Subject: Mobile eye scanner for our children's vision studies

Hello,

We are a research group studying retinal disease in children. Many of them cannot hold still at a chin rest. We need a mobile eye scanner: an OCT scan head carried by a robot arm on a wheeled cart. We will build and maintain five a year for our own experiments, and will often open them to change things.

Seated patients' eyes are 1,100 to 1,400 mm above the floor, with 800 mm free in front of the cart for knees and a parent. Lying patients' eyes are at 900 to 1,050 mm, and 600 mm out from the cart. Nothing may come within 80 mm of the eye. The scan must follow quick movements of 3 mm either way. The arm should return to a position within 0.2 mm.

The arm must feel a touch and stop. If power fails, nothing may drop. The cart must not tip with the arm stretched out under full load. The arm is wiped down between patients, so please seal it to IP54. Leakage currents follow IEC 60601-1.

Other instruments will replace the scan head, so the arm needs an ISO 9409-1-50-7-M6 tool face rated for 7 kg.

The cart carries our OCT engine (430 x 400 x 110 mm, 10 kg, FC/APC fibre) and two 24-inch screens with VESA 100 mounts. It plugs into a 120 V, 15 A outlet and may draw 1,440 W. Without arm and screens it must pass an 850 mm doorway and be no longer than 1,250 mm. The whole machine should stay under 250 kg.

Our workshop has mills, lathes, sheet-metal and welding equipment, printers and an electronics bench. Regular suppliers do castings, forgings, mouldings, extrusions, stampings, cut sheet, gears, heat treatment and coating.

Regards,
The imaging group

## Design

**Getting the optics to the eye**

1. **Load case.** The worst hold is the arm straight and level with 7 kg centred 100 mm beyond the flange. The links beyond the shoulder are estimated at 19.5 kg, centred 0.42 m out: 80 N m. The payload adds 7 x 9.81 x 1.026 = 70 N m. The shoulder therefore needs about 150 N m.

2. **A lift under the arm.** A fixed pedestal would let an 800 mm arm reach all these heights, but each would need its own posture. With 300 mm of lift, one posture serves level scans from 1,170 to 1,470 mm. For 1,100 mm the arm bows lower.

3. **Base leaning 45° over the front edge.** The shoulder lies 340 mm from the base, so the lean carries it 340 x sin 45° = 240 mm toward the patient. On an upright base, a lying patient 600 mm out would put the wrist 815 mm from the shoulder with the head held the same way. The reach is 800 mm.

4. **Seven axes.** Six can place the head. The seventh lets the elbow move aside for a parent while the head stays on the eye.

5. **Slow and fast correction.** Face cameras guide the approach, pupil cameras take over, and the arm removes slow error. A 25 kg arm should not chase quick movements, so a steering mirror does. It lies in the focal plane of the 100 mm objective. Its 1.5° tilt shifts the beam by 3.7 mm in its weaker direction: 100 x tan(1.41 x 1.5°).

**Joints that feel, hold and pass wires**

6. **Strain wave gears.** A planetary gearbox with 3 arcminutes of play would move the flange 0.8 mm at 926 mm, against the 0.2 mm asked. The strain wave gear is also hollow, so power and data run through its middle.

| Axes | Needed, 7 kg | Steady | Peak | Brake |
|---|---|---|---|---|
| 1, 2 | 107, 150 N m | 140 | 176 | 240 |
| 3, 4, 5 | 67 N m at most | 90 | 110 | 240 |
| 6, 7 | 17 N m at most | 22 | 40 | 48 |

Steady torque is motor x ratio x 0.75: the elbow gives 0.75 x 160 x 0.75 = 90 N m. The shoulder would give 150, but its gear's mean limit is 140.

7. **Separate load paths.** A crossed roller bearing takes weight and tilt. About 190 N m of tilt on its 90 mm track and 290 N of weight make 2 x 190 / 0.09 + 290 = 4.5 kN, against 17.9 kN static. Four gauged beams in a 7075 sensor carry torque alone, so each joint can feel a touch that turns it. Four 4 mm hardened pins carry the large hub's torque: at 240 N m, 240 / (4 x 0.0175) = 3.4 kN each, or 273 MPa, where hardened pins shear at about 900.

8. **Cast links.** The links are closed, curved shells round the drives, and a cutter cannot reach their insides through the mouths. They are sand-cast in A356 with 4.5 mm walls, then milled at the joints. Output screws on axes 1 to 5 reach 8 mm, two diameters, into the soft casting. The base and links 2, 4 and 6 house the drives; only those three links need covers.

**A cart that stays put**

9. **Slotted frame.** A welded frame would need a fixture and would resist changes. Bolted 45 mm aluminium profile needs none and accepts new brackets anywhere. The frame is 630 x 990 x 810 mm.

10. **Weight low and rearward.** Controller, computer, transformer and OCT engine weigh 61 kg. Their centre is 677 mm behind the worst front wheel contact: 405 N m of restoring moment. The arm stretched forward with 7 kg overturns with about 220 N m. Stretched sideways it overturns with about 90 N m, against 127 N m from the same equipment.

11. **Screw lift on two rails.** The moving mass with payload is about 55 kg, or 540 N. The lift is rated for 1,500 N; its ball screw has a 5 mm lead and runs at 300 rpm, 25 mm/s. The arm's moment of about 300 N m over carriages 140 mm apart loads each by 1.1 kN; the guide is rated 17.8 kN. The arm base moves in an open notch, so the lift runs only while a two-channel button is held.

**How the pieces are made, at five machines a year**

- Profiles: extruded stock, sawn, and some tapped.
- Panels and deck: laser-cut acrylic, with wide holes for thermal growth.
- Shelves and shroud: laser-cut 5052; the shroud is also bent.
- Lift plates, wedges and head adapter: milled 6061, with holes and pockets open to the cutter.
- Drive housings, shafts and tubes: turned, so that seats share one axis.
- Head body, brackets, covers and clamps: PA12 printed from powder, without tooling; threads in the printed pieces are brass inserts.
- Drive and lamp boards: FR4, to our own layout.
- Bought: gears, motors, bearings, brakes, encoders, seals, rails, ball screw, castors, cameras, optics, computer and controllers.

**Wires and cables**

- A 48 V bus, brake line and data pair run from board to board through the drives, tied on both sides of each joint that they pass.
- Camera, mirror and fibre cables run outside in a 20 mm bundle that can be changed without opening the arm.
- Mains loads are 3.8 + 1 + 4 + 1.5 + 0.6 = 10.9 A, behind a medical isolation transformer. The 4 A are the arm controller's, which is capped there.

**Assembly and service**

1. Slide in the slot nuts and build the lower frame; fit the castors.
2. Build the lift on the bench and bolt it in.
3. Load the shelves; close the upper frame and fit the deck.
4. Build each drive. Screw the first six to the links without covers, and join these to the base and the covered links, with boards and wires on the way. The seventh goes into the wrist from the front.
5. Bolt the arm to its mount on the bench and hoist both onto the lift.
6. Align the head on the bench, slide it into its adapter and dress the bundle.
7. Fit screens and panels; calibrate and test the stops.

For service, three screws open each link cover, and six side screws release the head once its cables are untied and unplugged.

**Check against the brief**

- Seated eyes, 1,100 to 1,400 mm: met; about 950 mm free ahead of the bumpers in the normal posture. At 1,100 mm, with the lift down, the wrist is 458 mm from the shoulder and axis 6 at -54°, within its -60°.
- Lying eyes, 900 to 1,050 mm: met; the lift gives 827 to 1,127 mm, with the eye 688 mm out.
- Free space at the eye, 80 mm: 90 mm at the scanning position; holding it is the controller's task, to be tested.
- Quick movement, 3 mm: 3.7 mm of travel; speed to be tested.
- Return within 0.2 mm: to be tested. One count of the 19-bit link encoder is 0.011 mm at the flange.
- Feeling a touch: all seven joints have torque sensors; threshold and stop to be tested.
- Power failure: holding is met; all eight brakes close, each above its load. The lift's holds 5 N m against 540 x 0.005 / 6.28 = 0.43 N m. The sag while they close is to be tested.
- Tipping: met by calculation for still loads; a push on the stretched arm is to be tested. Sideways the equipment alone leaves 127 - 90 = 37 N m. Frame, lift, panels and screens, about 120 kg centred 234 mm from the worst wheel contact, add 120 x 9.81 x 0.234 = 275 N m. Tipping would take about 312 / 0.79 = 395 N pressed down on the payload.
- 7 kg payload: met for a still hold, level at full reach: 150 / 160 = 0.94 N m at the shoulder's motor, against 1.25 lasting. Missed for lasting movement there: 150 N m against 140, the gear's mean limit while it turns. Short moves are within the peak. The 3 kg scan head needs about 110. With 7 kg, the controller keeps lasting movement to bent postures that load the shoulder with less than 140 N m. This stays open: the imaging group must say whether that is enough, or axis 2 needs a gear with a higher mean limit.
- Tool face and VESA 100: met; seven M6 threads and a pin hole on a 50 mm circle with a 31.5 mm pilot, and four M4 holes 100 mm apart.
- OCT engine: met for its shelf, with room 540 mm across and 132 mm high, missed for its fibre. The cable has LC plugs and must get FC/APC at both ends; the room for these plugs and the fibre's bend behind them have to be worked out.
- IP54 and leakage current: to be tested.
- Supply, 120 V and 1,440 W: to be tested. With 5 A for the arm controller the loads would add up to 11.9 x 120 = 1,428 W, and the transformer loses more than the 12 W left. The controller is therefore capped at 4 A, which may slow the arm: 10.9 x 120 = 1,308 W leaves 132 W for the loss. The draw at full load is to be tested.
- Doorway, 850 mm: met, 748 mm with castor pedals turned outward. The screens span about 1,110 mm in use and must come off first.
- Length, 1,250 mm: met, about 1,110 mm.
- Mass, 250 kg: estimated at 205 kg; to be weighed.

Weak spots, all still open:

- The open notch can pinch, and the lift's force limit is 2,500 N. The held button is the only protection so far. A pressure-sensitive edge round the notch must also stop the lift, within the edge's own give. Its profile, its fixing and its wiring to the lift controller have to be worked out, and the stop is to be tested.
- The scanner box meets the forearm before axis 6 reaches its full range, and the head can reach the front panel. The controller therefore keeps axis 6 above -60° and the head out of the cart's outline; both limits are to be tested before release.
- The arm mount may rock at about 12 Hz, an estimate to be tested. If that disturbs the scan, its posts must be braced.
- Feeding of the drive link casting, wire room in the elbow's tube, one end switch, some fits and two cable exits need proving on the first machine.
- The boards' status lights show only with the arm open. Whether the covers need windows is a question for the users.

The model that follows has neither the notch's edge nor the FC/APC plugs yet. Both hold up the release.

design.py (build123d, millimetres) builds the pieces and their assembly, and ends with product, the parts list, where each made piece names the folder of its shop programs. Its other words: bodies: what moves as one, the first standing still; joins: how the copies of a body hold; joints: a tree, each at 0 in the pose drawn; flexible: thin and springy; stops: copies that meet at the end of a range; couples: gears, screws, belts and cables; order: each copy with the way it comes from, and how far; show: about six seconds of the product at work; beside: lies by the product; yearly: how many are made in a year; spec: the ratings, loads, sizes and flows of such a product; drives: what moves each axis; tools: tool points with their payload; harnesses: wires and cables with their ends, holds and runs, cut to length; tolerances: datums, sizes and fits that matter, by piece. Part 1 of 6:

FILE: design.py
"""Mobile robotic eye scanner: an OCT scan head on a seven-axis arm, on a lift, in a wheeled cart."""

import math
from collections import defaultdict
from functools import cache
from types import SimpleNamespace

from build123d import *


# ---------------------------------------------------------------- Screws
PITCH = {2: 0.4, 3: 0.5, 4: 0.7, 5: 0.8, 6: 1, 8: 1.25, 10: 1.5, 12: 1.75}
CLEAR = {2: 2.4, 3: 3.4, 4: 4.5, 5: 5.5, 6: 6.6, 8: 9, 10: 11}
CAP_HEAD = {2: (3.8, 1.5), 3: (5.5, 2.5), 4: (7, 3), 5: (8.5, 4), 6: (10, 5), 8: (13, 6), 10: (16, 8)}  # across, key
BUTTON_HEAD = {3: (5.7, 1.65, 2), 4: (7.6, 2.2, 2.5), 5: (9.5, 2.75, 3), 8: (14, 4.4, 5)}  # across, high, key
BUTTON_COLLAR = {8: (17.8, 1.5)}  # ISO 7380-2: across, thick
# The arm's cap screws are class 12.9, tightened to 1.7 N m (M3), 4 N m (M4), 14 N m (M6) and 45 N m (M10), for 3, 5.5, 13 and 25 kN.
WASHER = (8.4, 16, 1.6)  # M8, on plastics
SEAT_WASHER, FLOAT_WASHER = (4.3, 8, 0.5), (6.4, 12, 1.6)  # M4 on the castings; M6 over wide holes
TOOTHED_WASHER = 0.8  # captive under the frame's cap screws
CLINCH_NUT = (7.9, 2, 5.4, 0.9)  # M4: its body and its shank, each across and high
BEARING_GRIP = 0.02  # an N7 seat in aluminium
BOND = 0.03  # play in a seat with retaining compound
INSERT_DEPTH = {3: 4, 4: 6}
SUNK_HEAD = {3: (6.72, 2), 5: (11.2, 3)}  # across, key

# ---------------------------------------------------------------- Arm
POSE = (0, -19, 0, 109, 0, -45, 0)  # axes 1 to 7, from the straight arm
TRAVEL = (170, 120, 170, 120, 170, 120, 175)
SPEED = (98, 98, 100, 130, 140, 180, 180)
BASE_TILT = 45
BASE_HEIGHT = 155
LINK = 185  # from a roll seam to the next pitch axis
LINK_D = 136
BAND = 30
BAND_WALL = 2.4
SEAM = 1  # gap between two links, closed by a face seal
SEAL_FREE = 1.8  # height of its lip before it is bent down
WALL = 4.5  # of the castings
COVER_WALL = 2.5
GASKET = 1  # the seam under a cover
GASKET_FREE = 1.5  # closed-cell foam, before it is squeezed
COVER_FOOT = 6  # carries each cover screw through the gasket
WRIST_SEAM_X = 63
WRIST_SEAM_D = 100
FLANGE_SEAM_Z = 80
FLANGE_D = 104
FLANGE_Z = 126
FLANGE_CUP_D = 97
SLEEVE_SCREW_Z = 102
TOOL_BOSS_D, TOOL_PILOT_D, TOOL_PCD = 63, 31.5, 50  # ISO 9409-1-50-7-M6
BOLTS = 8  # screws in each bolt circle
STAGGER = 180 / BOLTS
ROLL_SEAT = 18  # depth of a roll drive's output face in the link that it turns
PITCH_SEAT = 45.5  # the same for axes 2 and 4
WRIST_SEAT = 65  # output face of axis 6, from the wrist centre
FLANGE_SEAT = 120  # output face of axis 7, from the wrist centre
SEAT_RING = 14  # thickness of the tapped rings cast into the links
SEAT_THREAD = {3: 7.2, 4: 9.2}  # depth of their threads: the screws reach two diameters into the soft casting
SEAT_BORE = 96
BULKHEAD = 8  # thickness of the walls that the large drives are screwed to
WRIST_BULKHEAD = 6
ROLL_RING_D = 120
SPIGOT_D = 131  # under the band
RADIAL_SCREW_Z = 13  # above the band's lower edge
ODD_SCREW = 8  # degrees by which one of them is out of step, so that the ring fits one way only
WRIST_RING = 7
WRIST_RING_PCD, WRIST_RING_PILOT = 95, 84
BASE_HALF, BASE_LEAN, BASE_FULLNESS, SHOULDER_SLOPE, SHOULDER_BLEND = 124, 8, 2.5, 33, 8
BASE_CORE_D = 118  # the neck as cast
FOOT_SCREWS = [(x, y) for x in (-100, 100) for y in (-50, 50)]
FOOT_BOSS, FOOT_THREAD = 30, 21
FOOT_PINS = [(-112, 0), (112, 5)]  # unlike: a base that is turned round stands on them
FOOT_PIN = 16  # shut in between two blind holes

# Each row is one cut through a link: its inner end (x, z), its outer end (x, z), half its width, and how full it is inside and outside.
PLAIN_LINK = (
    (-68, 0, 68, 0, 68, 2, 2), (-64, 25, 69, 22, 68, 2, 2), (-46, 50, 73, 47, 65, 2.1, 2.2), (-19, 72, 84, 77, 63, 2.2, 2.4),
    (2, 89, 96, 111, 62, 2.3, 2.6), (12, 102, 106, 150, 63, 2.3, 2.6), (14, 111, 108, 196, 65, 2.2, 2.5),
    (11, 115.5, 91, 235, 67, 2.1, 2.2), (6, 117, 50, 252, 68, 2, 2), (0, 117, 0, 253, 68, 2, 2))
DRIVE_LINK = (
    (-68, 0, 68, 0, 68, 2, 2), (-67, 27, 69, 23, 68, 2, 2), (-53, 53, 73, 48, 64, 2, 2), (-27, 74, 81, 77, 58, 2, 2.3),
    (-2, 90, 94, 110, 54, 2, 2.6), (10, 102, 107, 149, 55, 2, 2.5), (13, 111, 111, 197, 62, 2, 2.25),
    (11, 115.5, 95, 239, 67, 2, 2.05), (6, 117, 49, 253, 68, 2, 2), (0, 117, 0, 253, 68, 2, 2))
FOREARM_LINK = (
    (-68, 0, 68, 0, 68, 2, 2), (-66, 24, 68, 17, 68, 2, 2), (-50, 46, 70, 34, 63, 2, 2), (-16, 62, 75, 53, 54, 2, 2),
    (26, 74, 82, 74, 44, 2.1, 2.1), (56, 92, 88, 98, 40, 2.5, 2.3), (68, 113, 94, 131, 41, 2.7, 2.5), (71, 126, 100, 174, 44, 2.6, 2.6),
    (70, 132, 98, 214, 47, 2.4, 2.4), (67, 134.5, 83, 233, 49.5, 2.1, 2.1), (63, 135, 63, 235, 50, 2, 2))
WRIST_LINK = (
    (52, 80, -52, 80, 52, 2, 2), (53, 75, -56, 50, 55, 2, 2), (54.5, 70, -60, 12, 60, 2.1, 2.1), (56, 65, -50, -34, 64, 2.1, 2.1),
    (58, 60, -15, -62, 65, 2.1, 2.1), (60.5, 55, 27, -62, 60, 2, 2), (63, 50, 63, -50, 50, 2, 2))
COVER_X, COVER_LEAN = 48, 15  # the cover's seam, at the pitch axis
COVER_SCREWS = [(25, -52), (25, 52), (106, 0)]  # on the seam, from the pitch axis toward the band, and across
FACET_R, FACET_X, FACET_Z, FACET_CROWN = 330, 99, 178, 220  # the cover's flat: radius along the link, its highest place, radius across
WRIST_COVER_X, WRIST_COVER_LEAN = -33, 20
WRIST_COVER_SCREWS = [(52, 0), (-20, -39), (-20, 39)]
WRIST_BOSS_DEPTH = 12  # of their bosses in the link, under the seam


def drive_size(stack, **sizes):
    """The sizes of one joint drive, and the depth of each station behind its output face."""
    s = SimpleNamespace(stack=stack, **sizes)
    s.bearing_end = s.rim + s.bearing[2]
    s.stop_at = s.bearing_end - 1 + s.stop[0] / 2
    s.spline_at = s.gear_end - s.spline
    s.seat = s.gear_end + 2
    s.front_bearing = s.gear_end + 2 + s.seal[2]
    s.stack_at = s.front_bearing + s.ball[2] + s.winding - 1
    s.rear_bearing = s.stack_at + stack + s.winding - 1
    s.barrel_end = s.stack_at + stack + s.winding + 2.5
    s.cap_end = s.rear_bearing + s.ball[2] + 1.5
    s.brake_end = s.cap_end + s.brake[1]
    s.shaft_end = s.brake_end - 3
    s.board_at = s.brake_end + STANDOFF
    s.stack_end = s.stack_at + stack
    return s


STANDOFF = 6
BOARD = 1.6
BOARD_FLAT = 26.5
SOCKET_PEGS = (10, 52.2)  # of the small board's two Nano-Fit sockets
BOARD_SCREWS, BRAKE_SCREWS = 60, 30  # where the first of each three lies
SPLINE_PIN = 102.5  # and the first of the circular spline's two pins
LEAD_SLOT = 8  # the way out for a motor's leads
SENSOR_RECESS = 3
LEAD_CLIP, LEAD_CLIP_REACH = (2.2, 5, 0.3), 4.3  # the sensor lead's clip: bore, width and strip, and from lead to screw
PIN_PLAY = 0.02  # of a dowel in the piece that is slipped over it
PIN_PASS = 0.15  # play of the output pin in the bearing's ring, which its pilot alone centres
GEAR_PIN_PLAY = 0.1  # of the pins in a gear's own holes, filled with retaining compound
PIN_GRIP = 0.02  # the holes of the hardened pins are reamed under size
ANCHOR_FOOT, ANCHOR_TIE, ANCHOR_POST = 1.5, 10, (3, 4)  # its foot, the tie's height on the board, the post's distance from the axis and width
LARGE_GEAR = dict(
    out_d=118, out_pcd=110, screw=4, rim=6.5, web=8, hub=10, hub_d=58, rim_d=100, beam=14, hub_pcd=32, hub_screw=6, hub_screws=8,
    bearing=(68, 118, 14), flange=14, race_d=90, step_d=82, bearing_pcd=76, pin=(6, 30), pin_r=54.5, pin_out=6, stop=(6, 16), stop_in=7.5, dowel=(4, 10), gear_pin=(4, 12), hub_pin_pcd=35,
    cup_d=62, boss_d=42, boss=7, spline=10, gear_end=44, gear_d=85, tie_pcd=77.5, housing_d=102, seat_pcd=94, seal=(25, 32, 4), ball=(25, 37, 7), ball_race=28.8,
    stator_d=70, gap_d=51, rotor_bore=40, winding=5, slots=18, shaft_bore=20, tube=(15, 18), tube_seal=(18, 24, 3), tube_ball=(17, 23, 4),
    hexagon=27, brake=(66, 12), brake_bore=32, brake_pcd=58, board_d=76)
SMALL_GEAR = dict(
    out_d=89, out_pcd=83, screw=3, rim=4.5, web=6, hub=8.5, hub_d=39, rim_d=74, beam=10, hub_pcd=22.5, hub_screw=4, hub_screws=6,
    bearing=(49, 89, 12.5), flange=10, race_d=66, step_d=60, bearing_pcd=55, pin=(4, 22), pin_r=41, pin_out=3.5, stop=(3, 12), stop_in=6, dowel=(3, 8), gear_pin=(3, 8), hub_pin_pcd=23.5,
    cup_d=43, boss_d=30, boss=4.5, spline=7, gear_end=35, gear_d=62, tie_pcd=56, housing_d=76, seat_pcd=69, seal=(17, 23, 3), ball=(17, 26, 5), ball_race=19.9,
    stator_d=50, gap_d=35, rotor_bore=26, winding=4, slots=12, shaft_bore=13, tube=(10, 12), tube_seal=(12, 16, 3), tube_ball=(12, 18, 4),
    hexagon=20, brake=(49, 10), brake_bore=24, brake_pcd=42, board_d=60)
SHOULDER = drive_size(18, **LARGE_GEAR)  # axes 1 and 2
ELBOW = drive_size(10, **LARGE_GEAR)  # axes 3 to 5
WRIST = drive_size(8, **SMALL_GEAR)  # axes 6 and 7

# ---------------------------------------------------------------- Cart
GRID = 45  # the slotted profile, and the pitch of all its screws
HALF = GRID / 2
SLOT, SLOT_LIP, SLOT_ROOM, SLOT_DEPTH, CORE_HOLE = 8.2, 4, 20, 14.5, 6.8  # for M8 slot nuts
NUT_NOSE, NUT_BODY, NUT_BALL = 3.6, 7, 4  # of a slot nut
CART_W, CART_L, CART_H = 14 * GRID, 22 * GRID, 18 * GRID
CASTOR_D, CASTOR_W, CASTOR_H, CASTOR_TRAIL = 100, 32, 128, 36
CASTOR_PLATE = 15
CASTOR_HEADINGS = (-79, -69, 90, 100)  # front left, front right, rear left, rear right
BOTTOM = CASTOR_H + CASTOR_PLATE
TOP = BOTTOM + CART_H
SIDE_X = CART_W / 2 - HALF  # centre of the side rails
INNER_X = SIDE_X - 2 * GRID  # centre of the rails beside the lift
BAY_Y, MID_Y, REAR_Y = 5.5 * GRID, CART_L / 2, CART_L - HALF  # uprights
POST_Y, POST_H = 9.5 * GRID, 6 * GRID
PANEL = 6
NOTCH_W, NOTCH_DEPTH, DECK_NOTCH = 350, 176, 375
UPPER_PLATE, LOWER_PLATE = (3, 2), (4, 2)  # holes across and up
JOINING_SCREWS = [(i * GRID, j * GRID) for i in range(3) for j in range(3) if i * j == 0]
FRONT_SCREWS = [(side * x, z * GRID) for side in (-1, 1) for x, z in ((SIDE_X, 15.5), (INNER_X, 15.5), (SIDE_X, 9), (SIDE_X, 2.5), (INNER_X, 2.5), (2.5 * GRID, 0.5))]
SIDE_SCREWS = [(y, z * GRID) for y in (HALF, MID_Y, REAR_Y) for z in (0.5, 7.5, 17.5)]
REAR_SCREWS = [(side * x, z * GRID) for side in (-1, 1) for x, z in ((INNER_X, 17.5), (SIDE_X, 9), (INNER_X, 0.5))]
DECK_SCREWS = [(side * x, y) for side in (-1, 1) for x, y in ((INNER_X, 4.5 * GRID), (2.5 * GRID, POST_Y), (INNER_X, REAR_Y))]
VENT_COLUMNS = [k * GRID for k in (*range(7, 13), *range(15, 21))]
VENT_ROWS = ((3 * GRID, 6 * GRID), (9 * GRID, 11 * GRID))
VENT_W = 6
HANDLE_PITCH, HANDLE_H = 3.5 * GRID, 52
HANDLE_Z = CART_H - HALF - HANDLE_PITCH / 2
DECK_HANDLE_Y = 12 * GRID + HANDLE_PITCH / 2
BUMPER = (72, 38, 56)
GUSSET = 43
SHELF = 3
SHELF_RAILS = (BOTTOM + HALF, BOTTOM + 7.5 * GRID, BOTTOM + 13.5 * GRID)
SHELF_SCREWS = [(x, y) for x in (GRID - SIDE_X, SIDE_X - GRID) for y in (MID_Y, REAR_Y)]
UNITS = {  # shelf, centre, size and screw pattern of the equipment
    "Arm controller": (0, (0, 730), (446, 500, 190), (360, 340)),
    "Computer": (1, (-130, 730), (200, 400, 170), (100, 340)),
    "Isolation transformer": (1, (130, 820), (200, 220, 160), (100, 160)),
    "Lift controller": (1, (130, 590), (200, 110, 60), (100, 60)),
    "OCT engine": (2, (0, 730), (430, 400, 110), (360, 340))}
FAN, FAN_PITCH, FAN_X, FAN_Z = 120, 105, 130, 470
REAR_STOP, SIDE_STOP = (-120, 690), (170, 690)  # stop buttons on the rear and the far panel
MAINS_ENTRY = (100, 130)  # on the far panel
MAIN_SWITCH, START_BUTTON, SWITCH_BOX = (130, 560), (90, 670), (70, 90, 60)  # on the far panel
LIFT_BUTTON = (350, 730)  # on the far panel, where the operator looks into the notch
GROMMET_X, GROMMET_Y, GROMMET_D = 175, 490, 40

# ---------------------------------------------------------------- Lift
LIFT_Y = 4.5 * GRID
LIFT_PLATE, LIFT_PLATE_T = 240, 15
LIFT_FOOT_Z = BOTTOM + GRID + LIFT_PLATE_T  # upper face of the foot plate, from which the heights below count
LIFT_H = 567
LIFT_UP, LIFT_DOWN = 300, 8
COLUMN, COLUMN_WALL, COLUMN_TOP = 150, 10, LIFT_H - LIFT_PLATE_T  # a stock square tube
COLUMN_SCREWS = [(side * (COLUMN - COLUMN_WALL) / 2, y) for side in (-1, 1) for y in (-54, -18, 18, 54)]
TOP_SCREWS = [(x, y) for x in (-50, 50) for y in (-5, 55)]  # behind the tilted plate
RAIL, RAIL_WAIST, RAIL_PITCH, RAIL_GRIP = (20, 17.5, 540), 14.6, 60, 9  # profile rail 20: wide, high, long
RAIL_X, RAIL_Y, RAIL_Z = 50, COLUMN / 2 - 1, 280  # the middle of its seat, milled on the column's back
CARRIAGE, CARRIAGE_STEEL, CARRIAGE_GAP, CARRIAGE_SCREWS = (44, 30, 77.5), 50.5, 4.6, (32, 36)
CARRIAGE_Z = (350, 490)
MAST_W, MAST_H, MAST_Y = 190, 530, RAIL_Y + CARRIAGE[1]
CHEEK_FOOT, CHEEK_TOP = 184, 40
CHEEK_SCREWS, CHEEK_FOOT_SCREWS, MAST_FOOT_SCREWS = (50, 160, 270, 380, 490), (-65, -25, 85), (-55, 0, 55)  # z, y and x
LIFT_RAILS = (-2 * GRID, 2 * GRID)  # the two cross rails under the foot plate
FOOT_BAR, FOOT_RAIL_SCREWS = (-20, 65), (105, 165, 240)  # the plate's bar along each of them, and the x of its screws
SHROUD_FRONT, SHROUD_BACK = -LIFT_PLATE / 2, MAST_Y + LIFT_PLATE_T + 25  # a finger's 25 mm clear of the mast
SHROUD_H = LIFT_H + LIFT_PLATE_T + LIFT_UP - MAST_H + 40  # it still laps the mast by 40 at the top of the stroke
SHROUD_T, SHROUD_BEND, SHROUD_LAP, SHROUD_SCREW_Y = 1.5, 2, 24, 100
PILLAR_H, PILLAR_PCD, PILLAR_THREAD = 165, 94, 21
BLOCK_D, BLOCK_T, LIFT_MOTOR_PCD = 112, 26, 60
LIFT_BEARING = (20, 47, 14)  # 6204
LEAD_D, LEAD = 25, 5  # ball screw 25 x 5
LIFT_MOTOR_L = 158  # with brake and encoder
LIFT_MOTOR_D, LIFT_MOTOR_END_D, LIFT_MOTOR_PILOT, LIFT_SHAFT = 72, 56, 40, (12, 24)
BLOCK_NECK = 40  # under the bearing block, round the coupling
COUPLING_D, COUPLING_L, COUPLING_HUB, SPIDER = 30, 35, 11, 10  # jaw coupling 14
COUPLING_Z = PILLAR_H - BLOCK_NECK + LIFT_SHAFT[1] - COUPLING_HUB
FLOAT_HOLE = (7.8, 14, 8)  # in the column cap, round the push tube's screws: hole, counterbore and its depth
NUT_Z, NUT_FLANGE, NUT_L, NUT_D, NUT_PCD = 212, 10, 37, 40, 51  # DIN 69051
END_SWITCH_Z = (LIFT_DOWN, LIFT_UP)  # each trips LIFT_DOWN ahead of its stop
END_SWITCH_X, END_SWITCH_GAP = 25, 1  # set by thread and lock nut to half the sensing range
END_SWITCH_IN, END_SWITCH_OUT = MAST_Y + LIFT_PLATE_T - COLUMN / 2 - END_SWITCH_GAP, 7
STOP_WASHER = (8.4, 32, 4)
CIRCLIP, CIRCLIP_GROOVE = 1.2, (19, 1.3)  # DIN 471 for 20
BASE_Y, BASE_Z = 91, BOTTOM + 772
TILT_PLATE = 12
MOUNT_ROWS = {"Front": (107.5, 2 * GRID, 180, (-1.5, -0.5, 0.5, 1.5)), "Rear": (152.5, 3 * GRID, 100, (-0.5, 0.5))}  # y, the posts' length, the wedge's, and x in grid steps
WEDGE_SCREWS, WEDGE_PINS, WEDGE_GRIP = (-42, 0, 42), (-83, 83), 16
ARM_SOCKET = (68, 72)  # in the tilted plate

# ---------------------------------------------------------------- Monitors
MONITOR_W, MONITOR_H, MONITOR_DEPTH, VESA = 538, 320, 35, 100
MONITOR_Z = BOTTOM + 1195
PIVOT_OUT, PIVOT_Z = 46, BOTTOM + 977  # the lower arm's pivot, from the post's face
LOWER_ARM, LOWER_RISE, UPPER_ARM, HEAD_LINK = 160, 160, 278, 65
WALL_SCREWS = (-45, 80)
BAY_TOP, BAY_ARCH = -110, 620  # the socket bay in a monitor's back
MONITOR_ANGLES = {1: (174, 29, 11), -1: (26, 149, -16)}  # right and left: lower arm, upper arm, screen

# ---------------------------------------------------------------- Scan head, from the tool flange: x across, y up, z toward the eye
HEAD_HALF = 35
OPTIC_Y, OBJECTIVE_Z, WORKING_DISTANCE = -62, 188, 90
EYE = (0, OPTIC_Y, OBJECTIVE_Z + WORKING_DISTANCE)
TOWER_BACK, TOWER_FRONT, TOWER_TOP, RELAY_Z = 39, 115, 60, 80
NOSE_Z, NOSE_HALF = 140, 36
MIRROR_BACK = 12  # from the steering mirror's face to the body's slanted back
MIRROR_CASE, MIRROR_DEPTH = (44, 50), 60  # of the steering mirror
MIRROR_FIXING = (35, 41)
MIRROR_SOCKET, MIRROR_PLUG = (14, 3), (15, 40, 20)  # D-sub 15, with a side entry
SPLITTER, SPLITTER_Y = (50, 35, 1), 18  # the dichroic plate that brings in the fixation light
FOCUS_Z = (54.5, 62)  # the tunable lens, at the scanner's entrance
SM2, SM2_PITCH, RETAINER = 51.7, 0.635, 2.5  # the lens tube's thread, 2.035-40, and its retaining ring
LOCK_GROOVE, SET_SCREW_Z = 54.4, 9  # the lamp ring's set screws stand in this groove of the lens tube
PRINT_SEAM = 0.8
LENS_D, LENS_EDGE = 50.8, 8
RELAY_Y = (-22, 48.4)  # seats of the two relay lenses, which image the scanner into the pupil
LENS_SPRING, LENS_SPRING_ROOM = (46.4, 50.6, 0.4), 4  # 6.2 high when free: it presses with 10 to 26 N over the 0.95 that the stack scatters each way
BOX_PILOT = (56, 2)
FIXATION_NOSE, FIXATION_LENS = 11.5, (6, 3)
BOX_HALF, BOX_BACK, BOX_TOP, BOX_WALL = 37, -12, 125, 3
BOX_LUGS = [(side * x, z) for side in (-1, 1) for x, z in ((32, 123), (43, 18))]
LID_SCREWS = [(side * 30, z) for side in (-1, 1) for z in (-5, 8)]
BEAM_Y, STEERING_Z = 99, 35
BOX_SCREWS = {"scanner": [(78, 106)], "mirror": [(118, STEERING_Z), (85, STEERING_Z)]}  # y, z, in the near wall
SCANNER_W, SCANNER_Y, SCANNER_FEET, SCANNER_GRIP = 66, 72, [(-27, 105), (-28, 65), (28, 65)], 8  # 2 mm clear of the far wall; x and z of its three pads
BOX_FLANGE = (10, 11)  # on the body and on the box
ADAPTER_T = 8
ADAPTER_SCREWS, ADAPTER_SINK = [(4, 23), (-17, 31), (20, 31)], 4  # y, z
ADAPTER_PIN_Y = -22
TONGUE_HALF, TONGUE_BORE, TONGUE_SCREWS, TONGUE_GRIP = HEAD_HALF - ADAPTER_T - 0.03, 25, (38, 58), 14
PUPIL_CAMERA, PUPIL_LENS = (29, 30), (30, 36)  # across, long
PUPIL_VIEWS = ((31, 33), (149, 33), (270, 34))  # round the optical axis, and off it
PUPIL_RANGE = 131
PUPIL_PAD = PUPIL_CAMERA[0] / 2 + 8  # from a camera's axis to its screws' heads
FACE_CAMERA, FACE_AT, FACE_TOE = (42, 23), (71, -77, 151), 25
ROOM_CAMERA = (90, 25, 25)
LAMP_Z, LAMP_RING_D, LAMP_PITCH, LAMP_SCREWS, LAMP_TAB = 166, 72, 57, (73, 32), 46
TUBE_D, CAGE, CAGE_SCREWS, OBJECTIVE_RIM = 56, 62, 52, 3.6
BUNDLE_D = 20
EYE_TIE = (BUNDLE_D + 4.6, 3.6, 1.2)  # the tie that closes each holder of the bundle: inside, wide, thick
BUNDLE_OUT = LINK_D / 2 + BUNDLE_D / 2 + 7.5  # from a link's axis to the bundle in its saddle
SADDLE_TURN = 190  # round the link
SADDLE_SKEW = {2: 0, 4: 55}  # of the bundle against the link
GUIDE_BORE = 36
TIE_Z = (6, 17)  # on a band
TIE_HEADS = {2: (205, 150), 4: (190, 305)}  # where each tie's head lies round links 2 and 4

# ---------------------------------------------------------------- Wiring
USB_PLUG, TRIGGER_PLUG = 36, 32
CLAMP_REACH, CLAMP_RISE = 21.5, 4.5  # from a clamp's screw to its cable, and under the cable
CLAMP_MOUTH = 6  # cables are pushed into clamps and saddles one by one
ARM_CABLE_D = 9
LIFT_CLAMP_Y = 70  # on both edges of the lift's top plate
FRAME_CLAMP_Z = 500
FLEX_X = 18
EARTH_Y, EARTH_Z = 400, 480  # the earth terminals on a side rail and on a front upright
MAINS_PLUG_AT = (-640, 380)  # the cord is cut short of the wall
BOARD_SOCKETS = {"Large": {"J1": (30.5, 0), "J2": (25.2, 15.6), "J3": (25.2, -15.6), "J4": 95, "J5": -95},  # upright at x, y, or facing out at an angle
                 "Small": {"J1": 0, "J2": 90, "J3": -90, "J4": 38, "J5": -38}}  # motor, bus in, bus out, brake, torque sensor
SOCKET_OUT = 2
SOCKETS = {  # x, z, width and height on each unit's front
    "Arm controller": {"mains": (190, 150, 30, 24), "arm": (120, 70, 34, 34), "data": (-150, 150, 18, 16), "stop": (-60, 150, 40, 14), "lift": (40, 150, 28, 12), "earth": (-200, 40, 12, 12)},
    "Computer": {"mains": (75, 140, 30, 24), "data": (-20, 20, 18, 16), "engine": (30, 140, 16, 9), "video 1": (75, 90, 20, 10), "video 2": (40, 90, 20, 10), "start": (-80, 150, 12, 10),
                 **{f"usb {k + 1}": (-85 + 22 * (k % 2), 70 + 18 * (k // 2), 16, 9) for k in range(6)}},
    "Isolation transformer": {"in": (-80, 85, 30, 24), **{f"out {k + 1}": (-80 + 32 * k, 135, 28, 22) for k in range(6)}},
    "Lift controller": {"mains": (78, 30, 30, 24), "motor": (30, 30, 24, 14), "low": (-2, 30, 12, 12), "high": (-22, 30, 12, 12), "stop": (-52, 30, 28, 12), "fans": (-85, 30, 22, 12), "run": (-52, 50, 20, 12)},
    "OCT engine": {"mains": (120, 40, 30, 24), "data": (-40, 30, 16, 9), "fibre": (-195, 75, 14, 14), "head": (-165, 35, 70, 15)}}


# ================================================================ Modelling helpers
UP = (Align.CENTER, Align.CENTER, Align.MIN)
ADD, CUT, KEEP = Mode.ADD, Mode.SUBTRACT, Mode.INTERSECT
X, Y, Z = Vector(1, 0, 0), Vector(0, 1, 0), Vector(0, 0, 1)
HERE = Location()
FLIP = Rot(180, 0, 0)


def facing(origin, z_dir, x_dir=None):
    """A place whose z axis points along z_dir."""
    z_dir = Vector(z_dir).normalized()
    x_dir = Vector(x_dir) if x_dir is not None else X if abs(z_dir.X) < 0.9 else Y
    return Plane(origin, x_dir - z_dir * x_dir.dot(z_dir), z_dir).location


def polar(radius, angle):
    return radius * math.cos(math.radians(angle)), radius * math.sin(math.radians(angle))


def circle_of(pcd, z=0, count=BOLTS, start=STAGGER, at=HERE, flip=False):
    """The places of a bolt circle."""
    return [at * Pos(*polar(pcd / 2, start + k * 360 / count), z) * (FLIP if flip else HERE) for k in range(count)]


def spokes_of(d, z, count=BOLTS, start=0, at=HERE):
    """Places that look outward from a cylinder."""
    return [at * Rot(0, 0, start + k * 360 / count) * Pos(d / 2, 0, z) * Rot(0, 90, 0) for k in range(count)]


def square_of(x, y, z=0, at=HERE, flip=False):
    return [at * Pos(i * x / 2, j * y / 2, z) * (FLIP if flip else HERE) for i in (-1, 1) for j in (-1, 1)]


def listed(at):
    return at if isinstance(at, list) else [at]


def disc(d, z0, z1, mode=ADD, at=HERE):
    """A cylinder between two heights, at one place or several."""
    with Locations(*[p * Pos(0, 0, min(z0, z1)) for p in listed(at)]):
        Cylinder(d / 2, abs(z1 - z0), align=UP, mode=mode)


def block(x0, x1, y0, y1, z0, z1, mode=ADD, at=HERE, r=0):
    """A box between its faces; r rounds its edges along z."""
    with BuildSketch(mode=Mode.PRIVATE) as plan:
        RectangleRounded(abs(x1 - x0), abs(y1 - y0), r) if r else Rectangle(abs(x1 - x0), abs(y1 - y0))
    solid = Solid.extrude(plan.face(), Z * abs(z1 - z0))
    add([p * Pos((x0 + x1) / 2, (y0 + y1) / 2, min(z0, z1)) * solid for p in listed(at)], mode=mode)


def bevelled(points):
    """An outline in which a corner's third number is its chamfer."""
    out = []
    for before, corner, after in zip(points[-1:] + points[:-1], points, points[1:] + points[:1]):
        for other in (before, after) if len(corner) > 2 else ():
            share = corner[2] / math.dist(corner[:2], other[:2])
            out.append(tuple(c + (o - c) * share for c, o in zip(corner[:2], other)))
        if len(corner) == 2:
            out.append(corner)
    return out


def outline(points, plane=Plane.XY):
    with BuildSketch(plane, mode=Mode.PRIVATE) as sketch:
        with BuildLine():
            Polyline(*bevelled(list(points)), close=True)
        make_face()
    return sketch.sketch


def turned(*points, mode=ADD):
    """Revolves an outline of (diameter, z) or (diameter, z, chamfer) about z."""
    revolve(outline([(p[0] / 2, *p[1:]) for p in points], Plane.XZ), Axis.Z, mode=mode)


def prism(points, plane, start, end, mode=ADD):
    extrude(outline(points, plane.offset(start)), end - start, dir=plane.z_dir, mode=mode)


def hexagon(flats):
    return [polar(flats / math.sqrt(3), 60 * k) for k in range(6)]


def drilled(places, d, depth):
    disc(d, -depth, 0, CUT, places)


def tapped(places, m, depth):
    """Blind threads, with the core hole two pitches deeper."""
    drilled(places, m, depth)
    drilled(places, round(m - PITCH[m], 1), depth + 2 * PITCH[m])


def countersunk(places, m, depth, below=0):
    with Locations(*places):
        CounterSinkHole(CLEAR[m] / 2, SUNK_HEAD[m][0] / 2 + below, depth, 90)


def quarter(start, corner, end, fullness):
    """A quarter of a rounded outline: fullness 2 is an ellipse, 3 is well on the way to its corner."""
    pull = (0.5 ** (1 / fullness) - 0.5) * 8 / 3
    return Edge.make_bezier(start, start + (corner - start) * pull, end + (corner - end) * pull, end)


def cut_through(xi, zi, xo, zo, half, inner, outer):
    """The closed outline of one row of a link."""
    a, b, side = Vector(xi, 0, zi), Vector(xo, 0, zo), Y * half
    mid = (a + b) / 2
    return Wire([quarter(a, a - side, mid - side, inner), quarter(mid - side, b - side, b, outer), quarter(b, b + side, mid + side, outer), quarter(mid + side, a + side, a, inner)])


def faired(rows, steps=4):
    """More rows, on a natural cubic spline through the given ones."""
    bends = [[0] * len(rows[0]) for _ in rows]
    for _ in range(30):
        for k in range(1, len(rows) - 1):
            bends[k] = [(6 * (a - 2 * b + c) - p - q) / 4 for a, b, c, p, q in zip(*rows[k - 1:k + 2], bends[k - 1], bends[k + 1])]
    shares = [(k, i / steps, 1 - i / steps) for k in range(len(rows) - 1) for i in range(steps)]
    return [[u * a + t * b + ((u**3 - u) * p + (t**3 - t) * q) / 6 for a, b, p, q in zip(rows[k], rows[k + 1], bends[k], bends[k + 1])] for k, t, u in shares] + [rows[-1]]


@cache
def skin(rows, wall=0):
    """The smooth body through a link's rows or, with a wall, the room inside it."""
    inset = []
    for k, row in enumerate(rows):
        ends = []
        for own, other in ((0, 2), (2, 0)):
            inward = (Vector(row[other:other + 2]) - Vector(row[own:own + 2])).normalized()
            if 0 < k < len(rows) - 1:
                before, here, after = (Vector(r[own:own + 2]) for r in rows[k - 1:k + 2])
                normal = ((here - before).normalized() + (after - here).normalized()).cross(Z).normalized()
                inward = normal if normal.dot(inward) > 0 else -normal
            ends += [row[own] + wall * inward.X, row[own + 1] + wall * inward.Y]
        inset.append((*ends, row[4] - wall, *row[5:]))
    return Solid.make_loft([cut_through(*row) for row in faired(inset)])


# ================================================================ Standard parts
def key_socket(key, top, depth):
    prism(hexagon(key), Plane.XY, top - depth, top, CUT)


def make_cap_screw(m, length):
    head, key = CAP_HEAD[m]
    with BuildPart() as screw:
        turned((0, -length), (m, -length, PITCH[m] / 2), (m, 0), (head, 0), (head, m, m / 10), (0, m))
        key_socket(key, m, 0.55 * m)
    return screw.part


def make_bonding_screw(m, length):
    """Its toothed washer and the toothed slot nut cut through the anodising, so that each joint of the frame carries the protective earth."""
    with BuildPart() as screw:
        disc(CAP_HEAD[m][0], 0, TOOTHED_WASHER)  # its teeth are left off
        add(Pos(0, 0, TOOTHED_WASHER) * make_cap_screw(m, length))
    return screw.part


def make_nut(m, flats, high):
    with BuildPart() as nut:
        turned((m, 0), (flats + 2, 0, 1), (flats + 2, high, 1), (m, high))
        prism(hexagon(flats), Plane.XY, 0, high, KEEP)
    return nut.part


def make_clinch_nut():
    d, high, shank, deep = CLINCH_NUT
    with BuildPart() as nut:
        turned((4, -deep), (shank, -deep), (shank, 0), (d, 0), (d, high), (4, high))
    return nut.part


def make_button_screw(m, length):
    head, high, key = BUTTON_HEAD[m]
    with BuildPart() as screw:
        with BuildSketch(Plane.XZ):
            with BuildLine():
                Polyline((0.6 * key, high), (0, high), (0, -length), (m / 2, -length), (m / 2, 0), (head / 2, 0), (head / 2, 0.15 * high))
                RadiusArc((0.6 * key, high), (head / 2, 0.15 * high), 0.6 * head)
            make_face()
        revolve(axis=Axis.Z)
        key_socket(key, high, 0.6 * high)
    return screw.part


def make_panel_screw(m, length):
    """A button head with a collar, which spreads its load on the acrylic."""
    (head, high, key), (collar, thick) = BUTTON_HEAD[m], BUTTON_COLLAR[m]
    with BuildPart() as screw:
        with BuildSketch(Plane.XZ):
            with BuildLine():
                Polyline((0.6 * key, high), (0, high), (0, -length), (m / 2, -length), (m / 2, 0), (collar / 2, 0), (collar / 2, thick), (head / 2, thick))
                RadiusArc((0.6 * key, high), (head / 2, thick), 0.6 * head)
            make_face()
        revolve(axis=Axis.Z)
        key_socket(key, high, 0.6 * high)
    return screw.part


def make_sunk_screw(m, length):
    head, key = SUNK_HEAD[m]
    with BuildPart() as screw:
        turned((0, -length), (m, -length, PITCH[m] / 2), (m, (m - head) / 2), (head, 0), (0, 0))
        key_socket(key, 0, 0.44 * m)
    return screw.part


def make_set_screw(m, length):
    with BuildPart() as screw:
        turned((0, -length), (m, -length, 0.12 * m), (m, 0), (0, 0))
        key_socket(m / 2, 0, 2)
    return screw.part


def make_ring(bore, outside, width):
    """Bearing rings, washers and spacers."""
    with BuildPart() as ring:
        turned((bore, 0), (outside, 0), (outside, width), (bore, width))
    return ring.part


def make_insert(m):
    with BuildPart() as insert:
        turned((m, 0), (m + 1, 0), (m + 1, -INSERT_DEPTH[m]), (m, -INSERT_DEPTH[m]))
    return insert.part


def make_dowel(d, length, diamond=False):
    with BuildPart() as pin:
        turned((0, 0), (d, 0, 0.5), (d, length, 0.5), (0, length))
        if diamond:  # its p6 shank is pressed in; its free half bears in y only
            disc(d + 0.02, 0.5, length / 2)
            for side in (-1, 1):
                prism([(side * 0.4 * d, 0), (0, 0.7 * d), (side * d, 0.7 * d), (side * d, -0.7 * d), (0, -0.7 * d)], Plane.XY, length / 2, length, CUT)
    return pin.part


# ================================================================ Joint drives
# Each drive is drawn about z, with its output face on z = 0 and its motor below.
# The link, the sensor's rim and the bearing's outer ring are screwed together: the bearing takes the link's weight and tilt, and the sensor's beams its torque alone.
def hub_screws(s, z, at=HERE):
    return circle_of(s.hub_pcd, z, s.hub_screws, 180 / s.hub_screws, at)


def hub_pins(s, z, at=HERE):
    """Between the hub's screws, whose heads keep them in. They bear the brake's torque with no help from friction."""
    return circle_of(s.hub_pin_pcd, z, s.hub_screws // 2, 360 / s.hub_screws, at)


def lead_clip(s, at=HERE):
    return at * Pos((s.hub_d - LEAD_CLIP[1]) / 2 - 0.8, 0, -SENSOR_RECESS)


def spline_pins(s, z, at=HERE):
    """The same for the circular spline; z points toward the motor, whose housing keeps them in."""
    return circle_of(s.tie_pcd, z, 2, SPLINE_PIN, at, True)


def output_pin(s, z=0, at=HERE):
    """The pin that clocks link, sensor and bearing to each other."""
    return at * Pos(*polar(s.pin_r, STAGGER / 2), z)


def stop_pin(s, at=HERE):
    """The output pin's tail meets it just beyond a roll axis's range, at 174 or 175 degrees, before the wires are wound up."""
    return spokes_of(s.housing_d, -s.stop_at, 1, 180 + STAGGER / 2, at)[0]


def seat_dowel(s, at=HERE):
    """Clocks a drive on its seat; z points out of the drive."""
    return at * Pos(s.seat_pcd / 2, 0, -s.seat) * FLIP


def seat_dowel_hole(s, wall, at=HERE):
    disc(s.dowel[0] + PIN_PLAY, 0, wall, CUT, seat_dowel(s, at))


def make_torque_sensor(s):
    """The drive's output: a hub on the flexspline and a rim on the bearing, joined by four gauged beams."""
    rim, spigot, collar, socket = s.out_d - 0.04, s.housing_d - 0.03, s.hub_d + 1, s.boss_d + 0.02
    with BuildPart() as sensor:
        turned((s.tube[1], -SENSOR_RECESS, 0.4), (s.rim_d, -SENSOR_RECESS), (s.rim_d, 0, 0.5), (rim, 0, 0.5), (rim, -s.rim), (spigot, -s.rim), (spigot, -s.web, 0.3), (collar, -s.web),
               (collar, -s.hub - 1.2), (socket, -s.hub - 1.2, 0.3), (socket, -s.hub), (s.tube[1], -s.hub))
        with BuildSketch() as windows:
            Circle(s.rim_d / 2 - 1)
            Circle(s.hub_d / 2 + 5, mode=CUT)
            Rectangle(s.out_d, s.beam, mode=CUT)
            Rectangle(s.beam, s.out_d, mode=CUT)
            fillet(windows.vertices(), 4.5)
        extrude(amount=-s.web, mode=CUT)
        drilled(circle_of(s.out_pcd), CLEAR[s.screw], s.rim)
        drilled(hub_screws(s, 0), CLEAR[s.hub_screw], s.hub)
        drilled(hub_pins(s, 0), s.gear_pin[0] - PIN_GRIP, s.hub)
        tapped(lead_clip(s) * Pos(0, LEAD_CLIP_REACH), 3, 4.2)
        drilled(output_pin(s), s.pin[0] - PIN_GRIP, s.rim)
        if s is WRIST:
            drilled(circle_of(s.out_pcd, start=0), CLEAR[s.screw], s.rim)  # for the tool flange's screws
    return sensor.part


def make_gauge_foil(s):
    with BuildPart() as foil:
        with BuildSketch(Plane.XY.offset(-SENSOR_RECESS)):
            Circle(s.hub_d / 2 + 4)
            Rectangle(s.rim_d - 8, s.beam - 3)
            Rectangle(s.beam - 3, s.rim_d - 8)
            Circle(s.hub_d / 2, mode=CUT)
        extrude(amount=0.4)
        block(s.hub_d / 2 + 4, s.hub_d / 2 + 8, -3, 3, -SENSOR_RECESS, 2.2 - SENSOR_RECESS)  # potted lead joint
    return foil.part


def roller_track(s, play=0):
    # The row of crossed rollers is drawn as one ridge
    top, end, half = -s.web - 1, 3 - s.bearing_end, s.bearing[2] / 5
    middle = (top + end) / 2
    return [(s.race_d + play + 2 * out, z) for out, z in ((0, top), (0, middle + half), (half, middle), (0, middle - half), (0, end))]


def bearing_screws(s, z, at=HERE):
    return circle_of(s.bearing_pcd, z, start=0, at=at, flip=True)


def make_output_bearing_inner(s):
    with BuildPart() as ring:
        turned((s.bearing[0], -s.web - 1), *roller_track(s), (s.step_d, 3 - s.bearing_end), (s.step_d, -s.bearing_end, 0.5), (s.bearing[0], -s.bearing_end, 0.5))
        drilled(bearing_screws(s, -s.bearing_end), s.screw, s.screw + 4)
    return ring.part


def make_output_bearing_outer(s):
    with BuildPart() as ring:
        turned((s.bearing[1], -s.rim, 0.4), (s.housing_d, -s.rim, 0.3), (s.housing_d, -s.web - 1), *roller_track(s, 0.1), (s.housing_d, 3 - s.bearing_end),
               (s.housing_d, -s.flange), (s.bearing[1], -s.flange))
        drilled(circle_of(s.out_pcd), CLEAR[s.screw], s.flange)
        drilled(output_pin(s), s.pin[0] + PIN_PASS, s.flange)
        if s is WRIST:
            drilled(circle_of(s.out_pcd, start=0), s.screw, s.flange)  # threads for the tool flange
    return ring.part


def make_gear_seal(s):
    """Lies on the bearing's inner ring; its lip runs on the sensor's back, inside the windows."""
    bore = s.bearing[0]
    with BuildPart() as seal:
        turned((bore, 0), (bore + 8, 0), (bore + 8, 0.5), (bore + 1, 0.5), (bore - 4, 1.3), (bore - 6, 1.3))
    return seal.part


def make_lead_clip():
    """Keeps the lead's twist off the foil, and earths its screen."""
    bore, wide, strip = LEAD_CLIP
    eye = facing((0, 0, bore / 2 + strip), X)
    with BuildPart() as clip:
        block(-wide / 2, wide / 2, 0, LEAD_CLIP_REACH, 0, 2 * strip)
        disc(wide, 0, 2 * strip, at=Pos(0, LEAD_CLIP_REACH))
        disc(bore + 2 * strip, -wide / 2, wide / 2, at=eye)
        disc(bore, -wide, wide, CUT, eye)
        disc(3.2, 0, 2 * strip, CUT, Pos(0, LEAD_CLIP_REACH))
    return clip.part


def make_flexspline(s):
    top, floor, bore = -s.hub, -s.hub - s.boss / 2, s.tube[1] + 2
    with BuildPart() as cup:
        turned((bore, top), (s.boss_d, top, 0.3), (s.boss_d, floor), (s.cup_d, floor), (s.cup_d, -s.gear_end), (s.cup_d - 1.6, -s.gear_end),
               (s.cup_d - 1.6, floor - 0.8), (s.boss_d, floor - 0.8), (s.boss_d, top - s.boss), (bore, top - s.boss))
        drilled(hub_screws(s, top), s.hub_screw, s.boss)
        drilled(hub_pins(s, top), s.gear_pin[0] + GEAR_PIN_PLAY, s.boss)
    return cup.part

def make_circular_spline(s):
    with BuildPart() as ring:
        turned((s.cup_d + 0.2, -s.spline_at), (s.gear_d, -s.spline_at, 0.6), (s.gear_d, -s.gear_end, 0.6), (s.cup_d + 0.2, -s.gear_end))
        drilled(circle_of(s.tie_pcd), s.screw + 0.3, s.gear_end)
        drilled(spline_pins(s, -s.gear_end), s.gear_pin[0] + GEAR_PIN_PLAY, s.spline)
    return ring.part


def make_wave_generator(s):
    top, rim, bore = -s.spline_at - 1, s.cup_d - 1.8, s.ball[0] - 1
    nose = top + s.tube_seal[2] + 0.5
    with BuildPart() as cam:
        turned((bore, nose, 0.3), (bore + 4, nose), (bore + 4, top), (rim - 7, top), (rim - 7, top - 1), (rim - 3, top - 1), (rim - 3, top), (rim, top, 0.4), (rim, -s.gear_end), (bore, -s.gear_end, 0.3))
    return cam.part


def make_gear_housing(s):
    top, bore, socket = 2 - s.bearing_end, s.cup_d + 4, s.step_d + 0.02
    with BuildPart() as housing:
        turned((socket, top, 0.4), (s.housing_d, top, 0.3), (s.housing_d, -s.seat, 0.5), (s.gear_d, -s.seat, 0.4), (s.gear_d, -s.spline_at),
               (bore, -s.spline_at), (bore, -s.bearing_end), (socket, -s.bearing_end))
        drilled(bearing_screws(s, -s.spline_at), CLEAR[s.screw], s.spline_at - s.bearing_end)
        drilled(bearing_screws(s, -s.spline_at), CAP_HEAD[s.screw][0] + 0.5, 1.1 * s.screw)
        drilled(circle_of(s.tie_pcd, -s.spline_at, flip=True), s.screw, s.screw + 6)
        drilled(circle_of(s.tie_pcd, -s.spline_at, flip=True), round(s.screw - PITCH[s.screw], 1), s.spline_at - s.bearing_end)
        tapped(circle_of(s.seat_pcd, -s.seat, flip=True), s.screw, 2.4 * s.screw)
        drilled(seat_dowel(s), s.dowel[0], s.dowel[1] / 2 + 1)
        drilled(spline_pins(s, -s.spline_at), s.gear_pin[0] - PIN_GRIP, s.gear_pin[1] / 2 + 1.5)
        drilled(stop_pin(s), s.stop[0] - PIN_GRIP, s.stop_in + 0.8)
    return housing.part


def make_motor_housing(s):
    face, wall, clear = -s.gear_end, s.winding + 1 - s.stack_at, s.stator_d - 2
    with BuildPart() as housing:
        turned((s.gear_d - 0.03, face, 0.4), (s.gear_d - 0.03, -s.barrel_end, 0.4), (s.stator_d + 0.05, -s.barrel_end, 0.4), (s.stator_d + 0.05, -s.stack_at), (clear, -s.stack_at), (clear, wall),
               (s.ball[1] + BOND, wall, 0.4), (s.ball[1] + BOND, -s.front_bearing), (s.seal[1], -s.front_bearing), (s.seal[1], face - 1, 0.4), (s.cup_d + 4, face - 1), (s.cup_d + 4, face))
        drilled(circle_of(s.tie_pcd), s.screw + 0.3, s.barrel_end)
        block(0, s.gear_d, -LEAD_SLOT / 2, LEAD_SLOT / 2, -s.barrel_end, -s.stack_end, CUT)
    return housing.part


def make_end_cap(s):
    spigot, lip = 1.5 - s.barrel_end, 1.3 - s.cap_end
    with BuildPart() as cap:
        turned((s.ball[1] + BOND, spigot, 0.4), (s.stator_d, spigot, 0.4), (s.stator_d, -s.barrel_end), (s.gear_d, -s.barrel_end), (s.gear_d, -s.cap_end, 0.3),
               (s.ball[1] - 3, -s.cap_end), (s.ball[1] - 3, lip), (s.ball[1] + BOND, lip))
        drilled(circle_of(s.tie_pcd), s.screw + 0.3, s.cap_end)
        drilled(circle_of(s.brake_pcd, count=3, start=BRAKE_SCREWS), 3, s.cap_end)
        block(s.stator_d / 2 + 0.5, s.gear_d, -LEAD_SLOT / 2, LEAD_SLOT / 2, -s.cap_end, 0, CUT, r=3.2)
    return cap.part


def make_rotor_shaft(s):
    journal, hub, collar, seat = s.ball[0] + 0.01, s.ball[0] - 0.97, s.ball_race - 0.6, s.rotor_bore - 0.04
    front, rotor, end = -s.front_bearing - s.ball[2], 2 - s.stack_at, -s.shaft_end
    with BuildPart() as shaft:
        turned((s.shaft_bore, -s.spline_at - 1), (hub, -s.spline_at - 1, 0.4), (hub, -s.gear_end), (journal, -s.gear_end, 0.2), (journal, front), (collar, front), (collar, front - 0.4),
               (seat + 2, front - 0.4), (seat + 2, rotor - 0.5), (seat, rotor - 0.5), (seat, 1 - s.rear_bearing, 0.4), (collar, 1 - s.rear_bearing), (collar, -s.rear_bearing),
               (journal, -s.rear_bearing), (journal, -s.cap_end - 1, 0.2), (hub, -s.cap_end - 1), (hub, end, 0.4), (s.shaft_bore, end))
    return shaft.part


def rotor_hub_outline(s, outside):
    top, shoulder, end, lip = -s.cap_end - 1, 1 - s.brake_end, -s.brake_end - 2, s.tube_ball[1] - 2.5
    return bevelled([(s.ball[0] - 1, top, 0.4), (outside, top), (outside, shoulder), (s.hexagon - 0.2, shoulder), (s.hexagon - 0.2, end, 0.2), (s.tube_ball[1] + BOND, end, 0.2),
                     (s.tube_ball[1] + BOND, end + s.tube_ball[2]), (lip, end + s.tube_ball[2]), (lip, -s.shaft_end), (s.ball[0] - 1, -s.shaft_end)])


def make_rotor_hub(s):
    """Pressed on the shaft's end. The brake disc floats on its hexagon; it carries the motor's encoder ring, and the bearing of the cable tube."""
    with BuildPart() as hub:
        turned(*rotor_hub_outline(s, 2 * s.hexagon))
        prism(hexagon(s.hexagon), Plane.XY, -s.board_at, -s.cap_end, KEEP)
    return hub.part


def make_stator(s):
    top, end = -s.stack_at, -s.stack_end
    with BuildPart() as stator:
        turned((s.gap_d + 2.6, top + s.winding, 1.2), (s.stator_d - 4, top + s.winding, 1.2), (s.stator_d - 4, end - s.winding, 1.2), (s.gap_d + 2.6, end - s.winding, 1.2))
        block(0, s.stator_d / 2, -0.5, 0.5, 0, -s.cap_end, CUT, [Rot(0, 0, (k + 0.5) * 360 / s.slots) for k in range(s.slots)])  # between the coils
        turned((s.gap_d, top), (s.stator_d, top, 0.3), (s.stator_d, end), (s.gap_d, end))
        block(s.stator_d / 2 - 4, s.gear_d / 2 - 1, -3.4, 3.4, end - 0.3, end - 3)  # potted lead joint
    return stator.part


def make_rotor(s):
    top, end = 1.5 - s.stack_at, -s.stack_at - s.stack - 1.5
    with BuildPart() as rotor:
        turned((s.rotor_bore, top, 0.3), (s.gap_d - 1.2, top), (s.gap_d - 1.2, end), (s.rotor_bore, end))
        block(s.gap_d / 2 - 2.5, s.gap_d / 2, -0.25, 0.25, top, end, CUT, [Rot(0, 0, k * 360 / (s.slots + 2)) for k in range(s.slots + 2)])  # between the magnets
    return rotor.part


def make_shaft_seal(bore, outside, width):
    back, lip = (bore + outside) / 2 - 1, bore - 0.2
    with BuildPart() as seal:
        turned((back, 0), (outside, 0, 0.3), (outside, width), (outside - 1.2, width), (outside - 1.2, 1), (back + 1, 1), (bore + 1.2, width - 0.6), (lip, width - 0.6), (lip, width - 1.2))
    return seal.part


def make_brake_body(s):
    """Coil, springs, armature and back plate of the holding brake."""
    top, d, bore = -s.cap_end, s.brake[0], s.brake_bore
    with BuildPart() as body:
        turned((bore, top), (d, top), (d, -s.brake_end, 0.4), (bore, -s.brake_end), (bore, top - 4.2), (d - 13, top - 4.2), (d - 13, top - 1.8), (bore, top - 1.8))
        drilled(circle_of(s.brake_pcd, count=3, start=BRAKE_SCREWS), CLEAR[3], s.brake_end)
        drilled(circle_of(s.brake_pcd, -s.brake_end, 3, BOARD_SCREWS, flip=True), 3, 7)
    return body.part


def make_brake_disc(s):
    with BuildPart() as rotor:
        disc(s.brake[0] - 14, -s.cap_end - 2, -s.cap_end - 4)
        prism(hexagon(s.hexagon + 0.1), Plane.XY, -s.brake_end, -s.cap_end, CUT)
    return rotor.part


def make_motor_encoder_ring(s):
    top, bore, sleeve, track = -s.brake_end, s.hexagon - 0.2 + BOND, s.hexagon + 3, s.ball[0] + 9
    with BuildPart() as ring:
        turned((bore, top + 1), (sleeve, top + 1), (sleeve, top - 0.5), (track + 8, top - 0.5), (track + 8, top - 4.4), (track, top - 4.4), (track, top - 2), (bore, top - 2))
    return ring.part


def make_link_encoder_ring(s):
    """Its collar lies on the tube bearing's inner ring, which sets the gap to the reader."""
    top, bore = -s.brake_end - 2, s.tube_ball[0]
    with BuildPart() as ring:
        turned((bore, top), (bore + 1.8, top), (bore + 1.8, top - 0.4), (s.ball[0] + 8, top - 0.4), (s.ball[0] + 8, top - 2.4), (bore, top - 2.4))
    return ring.part


def make_cable_tube(s):
    """Turns with the output: it shields the wires from the rotor shaft, and carries the link encoder's ring next to its own bearing."""
    bore, d, journal = s.tube[0], s.tube[1] - BOND, s.tube_ball[0] - BOND
    top, land, end = -SENSOR_RECESS, -s.spline_at - 2, -s.board_at - BOARD
    taper = [(d, land), (journal, land - 2)] if journal < d else []
    with BuildPart() as tube:
        turned((bore, top + 0.8, 0.6), (s.tube[1] + 3, top + 0.8), (s.tube[1] + 3, top), (d, top), *taper, (journal, end, 0.2), (bore, end, 0.4))
    return tube.part


def make_wire_anchor(s):
    """Lies under one of the board's screws. The wires are tied to its post as they leave the tube, so that their twist stays off the plugs."""
    screw, (near, wide), foot = -s.brake_pcd / 2, ANCHOR_POST, BOARD + ANCHOR_FOOT
    with BuildPart() as anchor:
        prism([(screw, BOARD), (screw + 6, BOARD), (screw + 6, foot), (-near, foot + 2), (-near, ANCHOR_TIE + 3.5, 1), (-near - wide - 1, ANCHOR_TIE + 3.5), (-near - wide - 1, ANCHOR_TIE + 2),
               (-near - wide, ANCHOR_TIE + 2), (-near - wide, ANCHOR_TIE - 2), (screw + 3.5, ANCHOR_TIE - 3), (screw + 3.5, foot), (screw, foot)], Plane.XZ, -wide / 2, wide / 2)
        disc(7, BOARD, foot, at=Pos(screw, 0))
        disc(3.2, BOARD, foot, CUT, Pos(screw, 0))
    return anchor.part


def make_drive_board(s):
    with BuildPart() as board:
        disc(s.board_d, 0, BOARD)
        disc(s.tube[1] + 1, 0, BOARD, CUT)
        drilled(circle_of(s.brake_pcd, BOARD, 3, BOARD_SCREWS), 3.2, BOARD)
        if s is WRIST:
            split(bisect_by=Plane.YZ.offset(-BOARD_FLAT))  # clears the neighbouring drive
            drilled(square_of(*SOCKET_PEGS, BOARD), 1.7, BOARD)
    return board.part


def make_standoff():
    with BuildPart() as standoff:
        with BuildSketch():
            RegularPolygon(2.5, 6, major_radius=False)
        extrude(amount=STANDOFF)
        disc(3, -5, 0)
        drilled(Pos(0, 0, STANDOFF), 3, 4.5)
    return standoff.part


def radial_screws(d, at=HERE):
    """Round a drive link's spigot."""
    return spokes_of(d, -RADIAL_SCREW_Z, 1, ODD_SCREW, at) + spokes_of(d, -RADIAL_SCREW_Z, at=at)[1:]


def make_roll_ring():
    """Carries the drive of axis 3 or 5 in the spigot under the band."""
    s = ELBOW
    top, end = 18 - s.seat, -s.seat - BULKHEAD
    with BuildPart() as ring:
        turned((s.housing_d + 0.05, top, 0.5), (ROLL_RING_D - 0.08, top, 0.5), (ROLL_RING_D - 0.08, end, 1), (s.gear_d + 1, end), (s.gear_d + 1, -s.seat), (s.housing_d + 0.05, -s.seat))
        drilled(circle_of(s.seat_pcd, -s.seat), CLEAR[s.screw], BULKHEAD)
        seat_dowel_hole(s, BULKHEAD)
        drilled(radial_screws(ROLL_RING_D, Pos(0, 0, -BAND - ROLL_SEAT) * FLIP), 5, 10)
    return ring.part


def make_wrist_ring():
    s = WRIST
    seat = FLANGE_SEAM_Z - FLANGE_SEAT
    top, end = seat + WRIST_RING, -s.seat - WRIST_BULKHEAD
    with BuildPart() as ring:
        turned((s.housing_d + 0.05, top, 0.5), (FLANGE_D, top, 0.5), (FLANGE_D, seat, 0.5), (WRIST_RING_PILOT - 0.04, seat), (WRIST_RING_PILOT - 0.04, end, 0.5),
               (s.gear_d + 1, end), (s.gear_d + 1, -s.seat), (s.housing_d + 0.05, -s.seat))
        drilled(circle_of(s.seat_pcd, -s.seat), CLEAR[3], WRIST_BULKHEAD)
        with Locations(*circle_of(WRIST_RING_PCD, top)):
            CounterBoreHole(CLEAR[3] / 2, 3, 3, WRIST_RING)
        seat_dowel_hole(s, WRIST_BULKHEAD)
        drilled(Pos(-WRIST_RING_PCD / 2, 0, seat) * FLIP, s.dowel[0] + PIN_PLAY, s.dowel[1] / 2 + 1)
    return ring.part


def make_seam_seal(d, inner_lip=False):
    """A V of rubber. An inner lip runs on the machined spigot under a band; an outer one keeps clear of the wrist ring's screws."""
    root, tip, out = (d - 1, d - 8, -1) if inner_lip else (d - 8, d - 1, 1)
    with BuildPart() as seal:
        turned((root, 0), (tip, 0), (tip, 0.3), (root + 2 * out, 0.3), (tip, SEAL_FREE - 0.3), (tip, SEAL_FREE), (root + 2 * out, 0.65), (root, 0.5))
    return seal.part


# ================================================================ Links
PITCH_AXIS = facing((0, 0, LINK), X)
WRIST_AXIS = facing((0, 0, 0), X)
COVER_SEAM = Pos(COVER_X, 0, LINK) * Rot(0, 90 - COVER_LEAN, 0)
WRIST_COVER_SEAM = Pos(WRIST_COVER_X, 0, 0) * Rot(0, -90 - WRIST_COVER_LEAN, 0) * Rot(0, 0, 180)
BASE_SEAT = BASE_HEIGHT + ROLL_SEAT - SHOULDER.seat
BASE_FLOOR, BASE_SPOT_D = BASE_SEAT - BULKHEAD - 2, SHOULDER.housing_d + 3  # the bulkhead's underside as cast, and the face milled into it for the screws
WRIST_WALL_X = WRIST_SEAT - WRIST.seat
COVER_GRIP = 3  # under a cover screw's head
PLAIN_BRIDGE, FOREARM_BRIDGE, BRIDGE_BAR = Pos(88, 0, 145), Pos(83, 0, 160), 6
FAR = 300


def on_seam(seam, points, z=0):
    return [seam * Pos(x, y, z) for x, y in points]


def cover_bosses(seam, points, z0, z1):
    """In a core or a room: leaves a boss at each cover screw, which runs out into the wall."""
    block(-6.5, 25, -6.5, 6.5, z0, z1, CUT, [seam * Pos(x, y) * Rot(0, 0, math.copysign(90, y) if y else 90 - math.copysign(90, x)) for x, y in points], r=6)


def base_outline(z, inset=0):
    half = BASE_HALF - inset - z * math.tan(math.radians(BASE_LEAN))
    return Face(cut_through(-half, z, half, z, half, BASE_FULLNESS, BASE_FULLNESS))


def base_shoulder(drop=0):
    """All that lies under the cone from the base's side up to its neck."""
    edge = BASE_HEIGHT - SEAM - drop
    return [(0, -40), (LINK_D + 200, -40), (LINK_D + 200, edge - 100 * math.tan(math.radians(SHOULDER_SLOPE))), (LINK_D, edge)]


def base_skin(stock=0):
    top = BASE_HEIGHT - SEAM + stock
    with BuildPart() as body:
        loft([base_outline(-stock), base_outline(top + 10)])
        turned(*base_shoulder(), (LINK_D - 1, top), (0, top), mode=KEEP)
        fillet(body.faces().filter_by(GeomType.CONE).sort_by(SortBy.AREA)[-1].edges().filter_by(GeomType.BSPLINE), SHOULDER_BLEND)
    return body.part
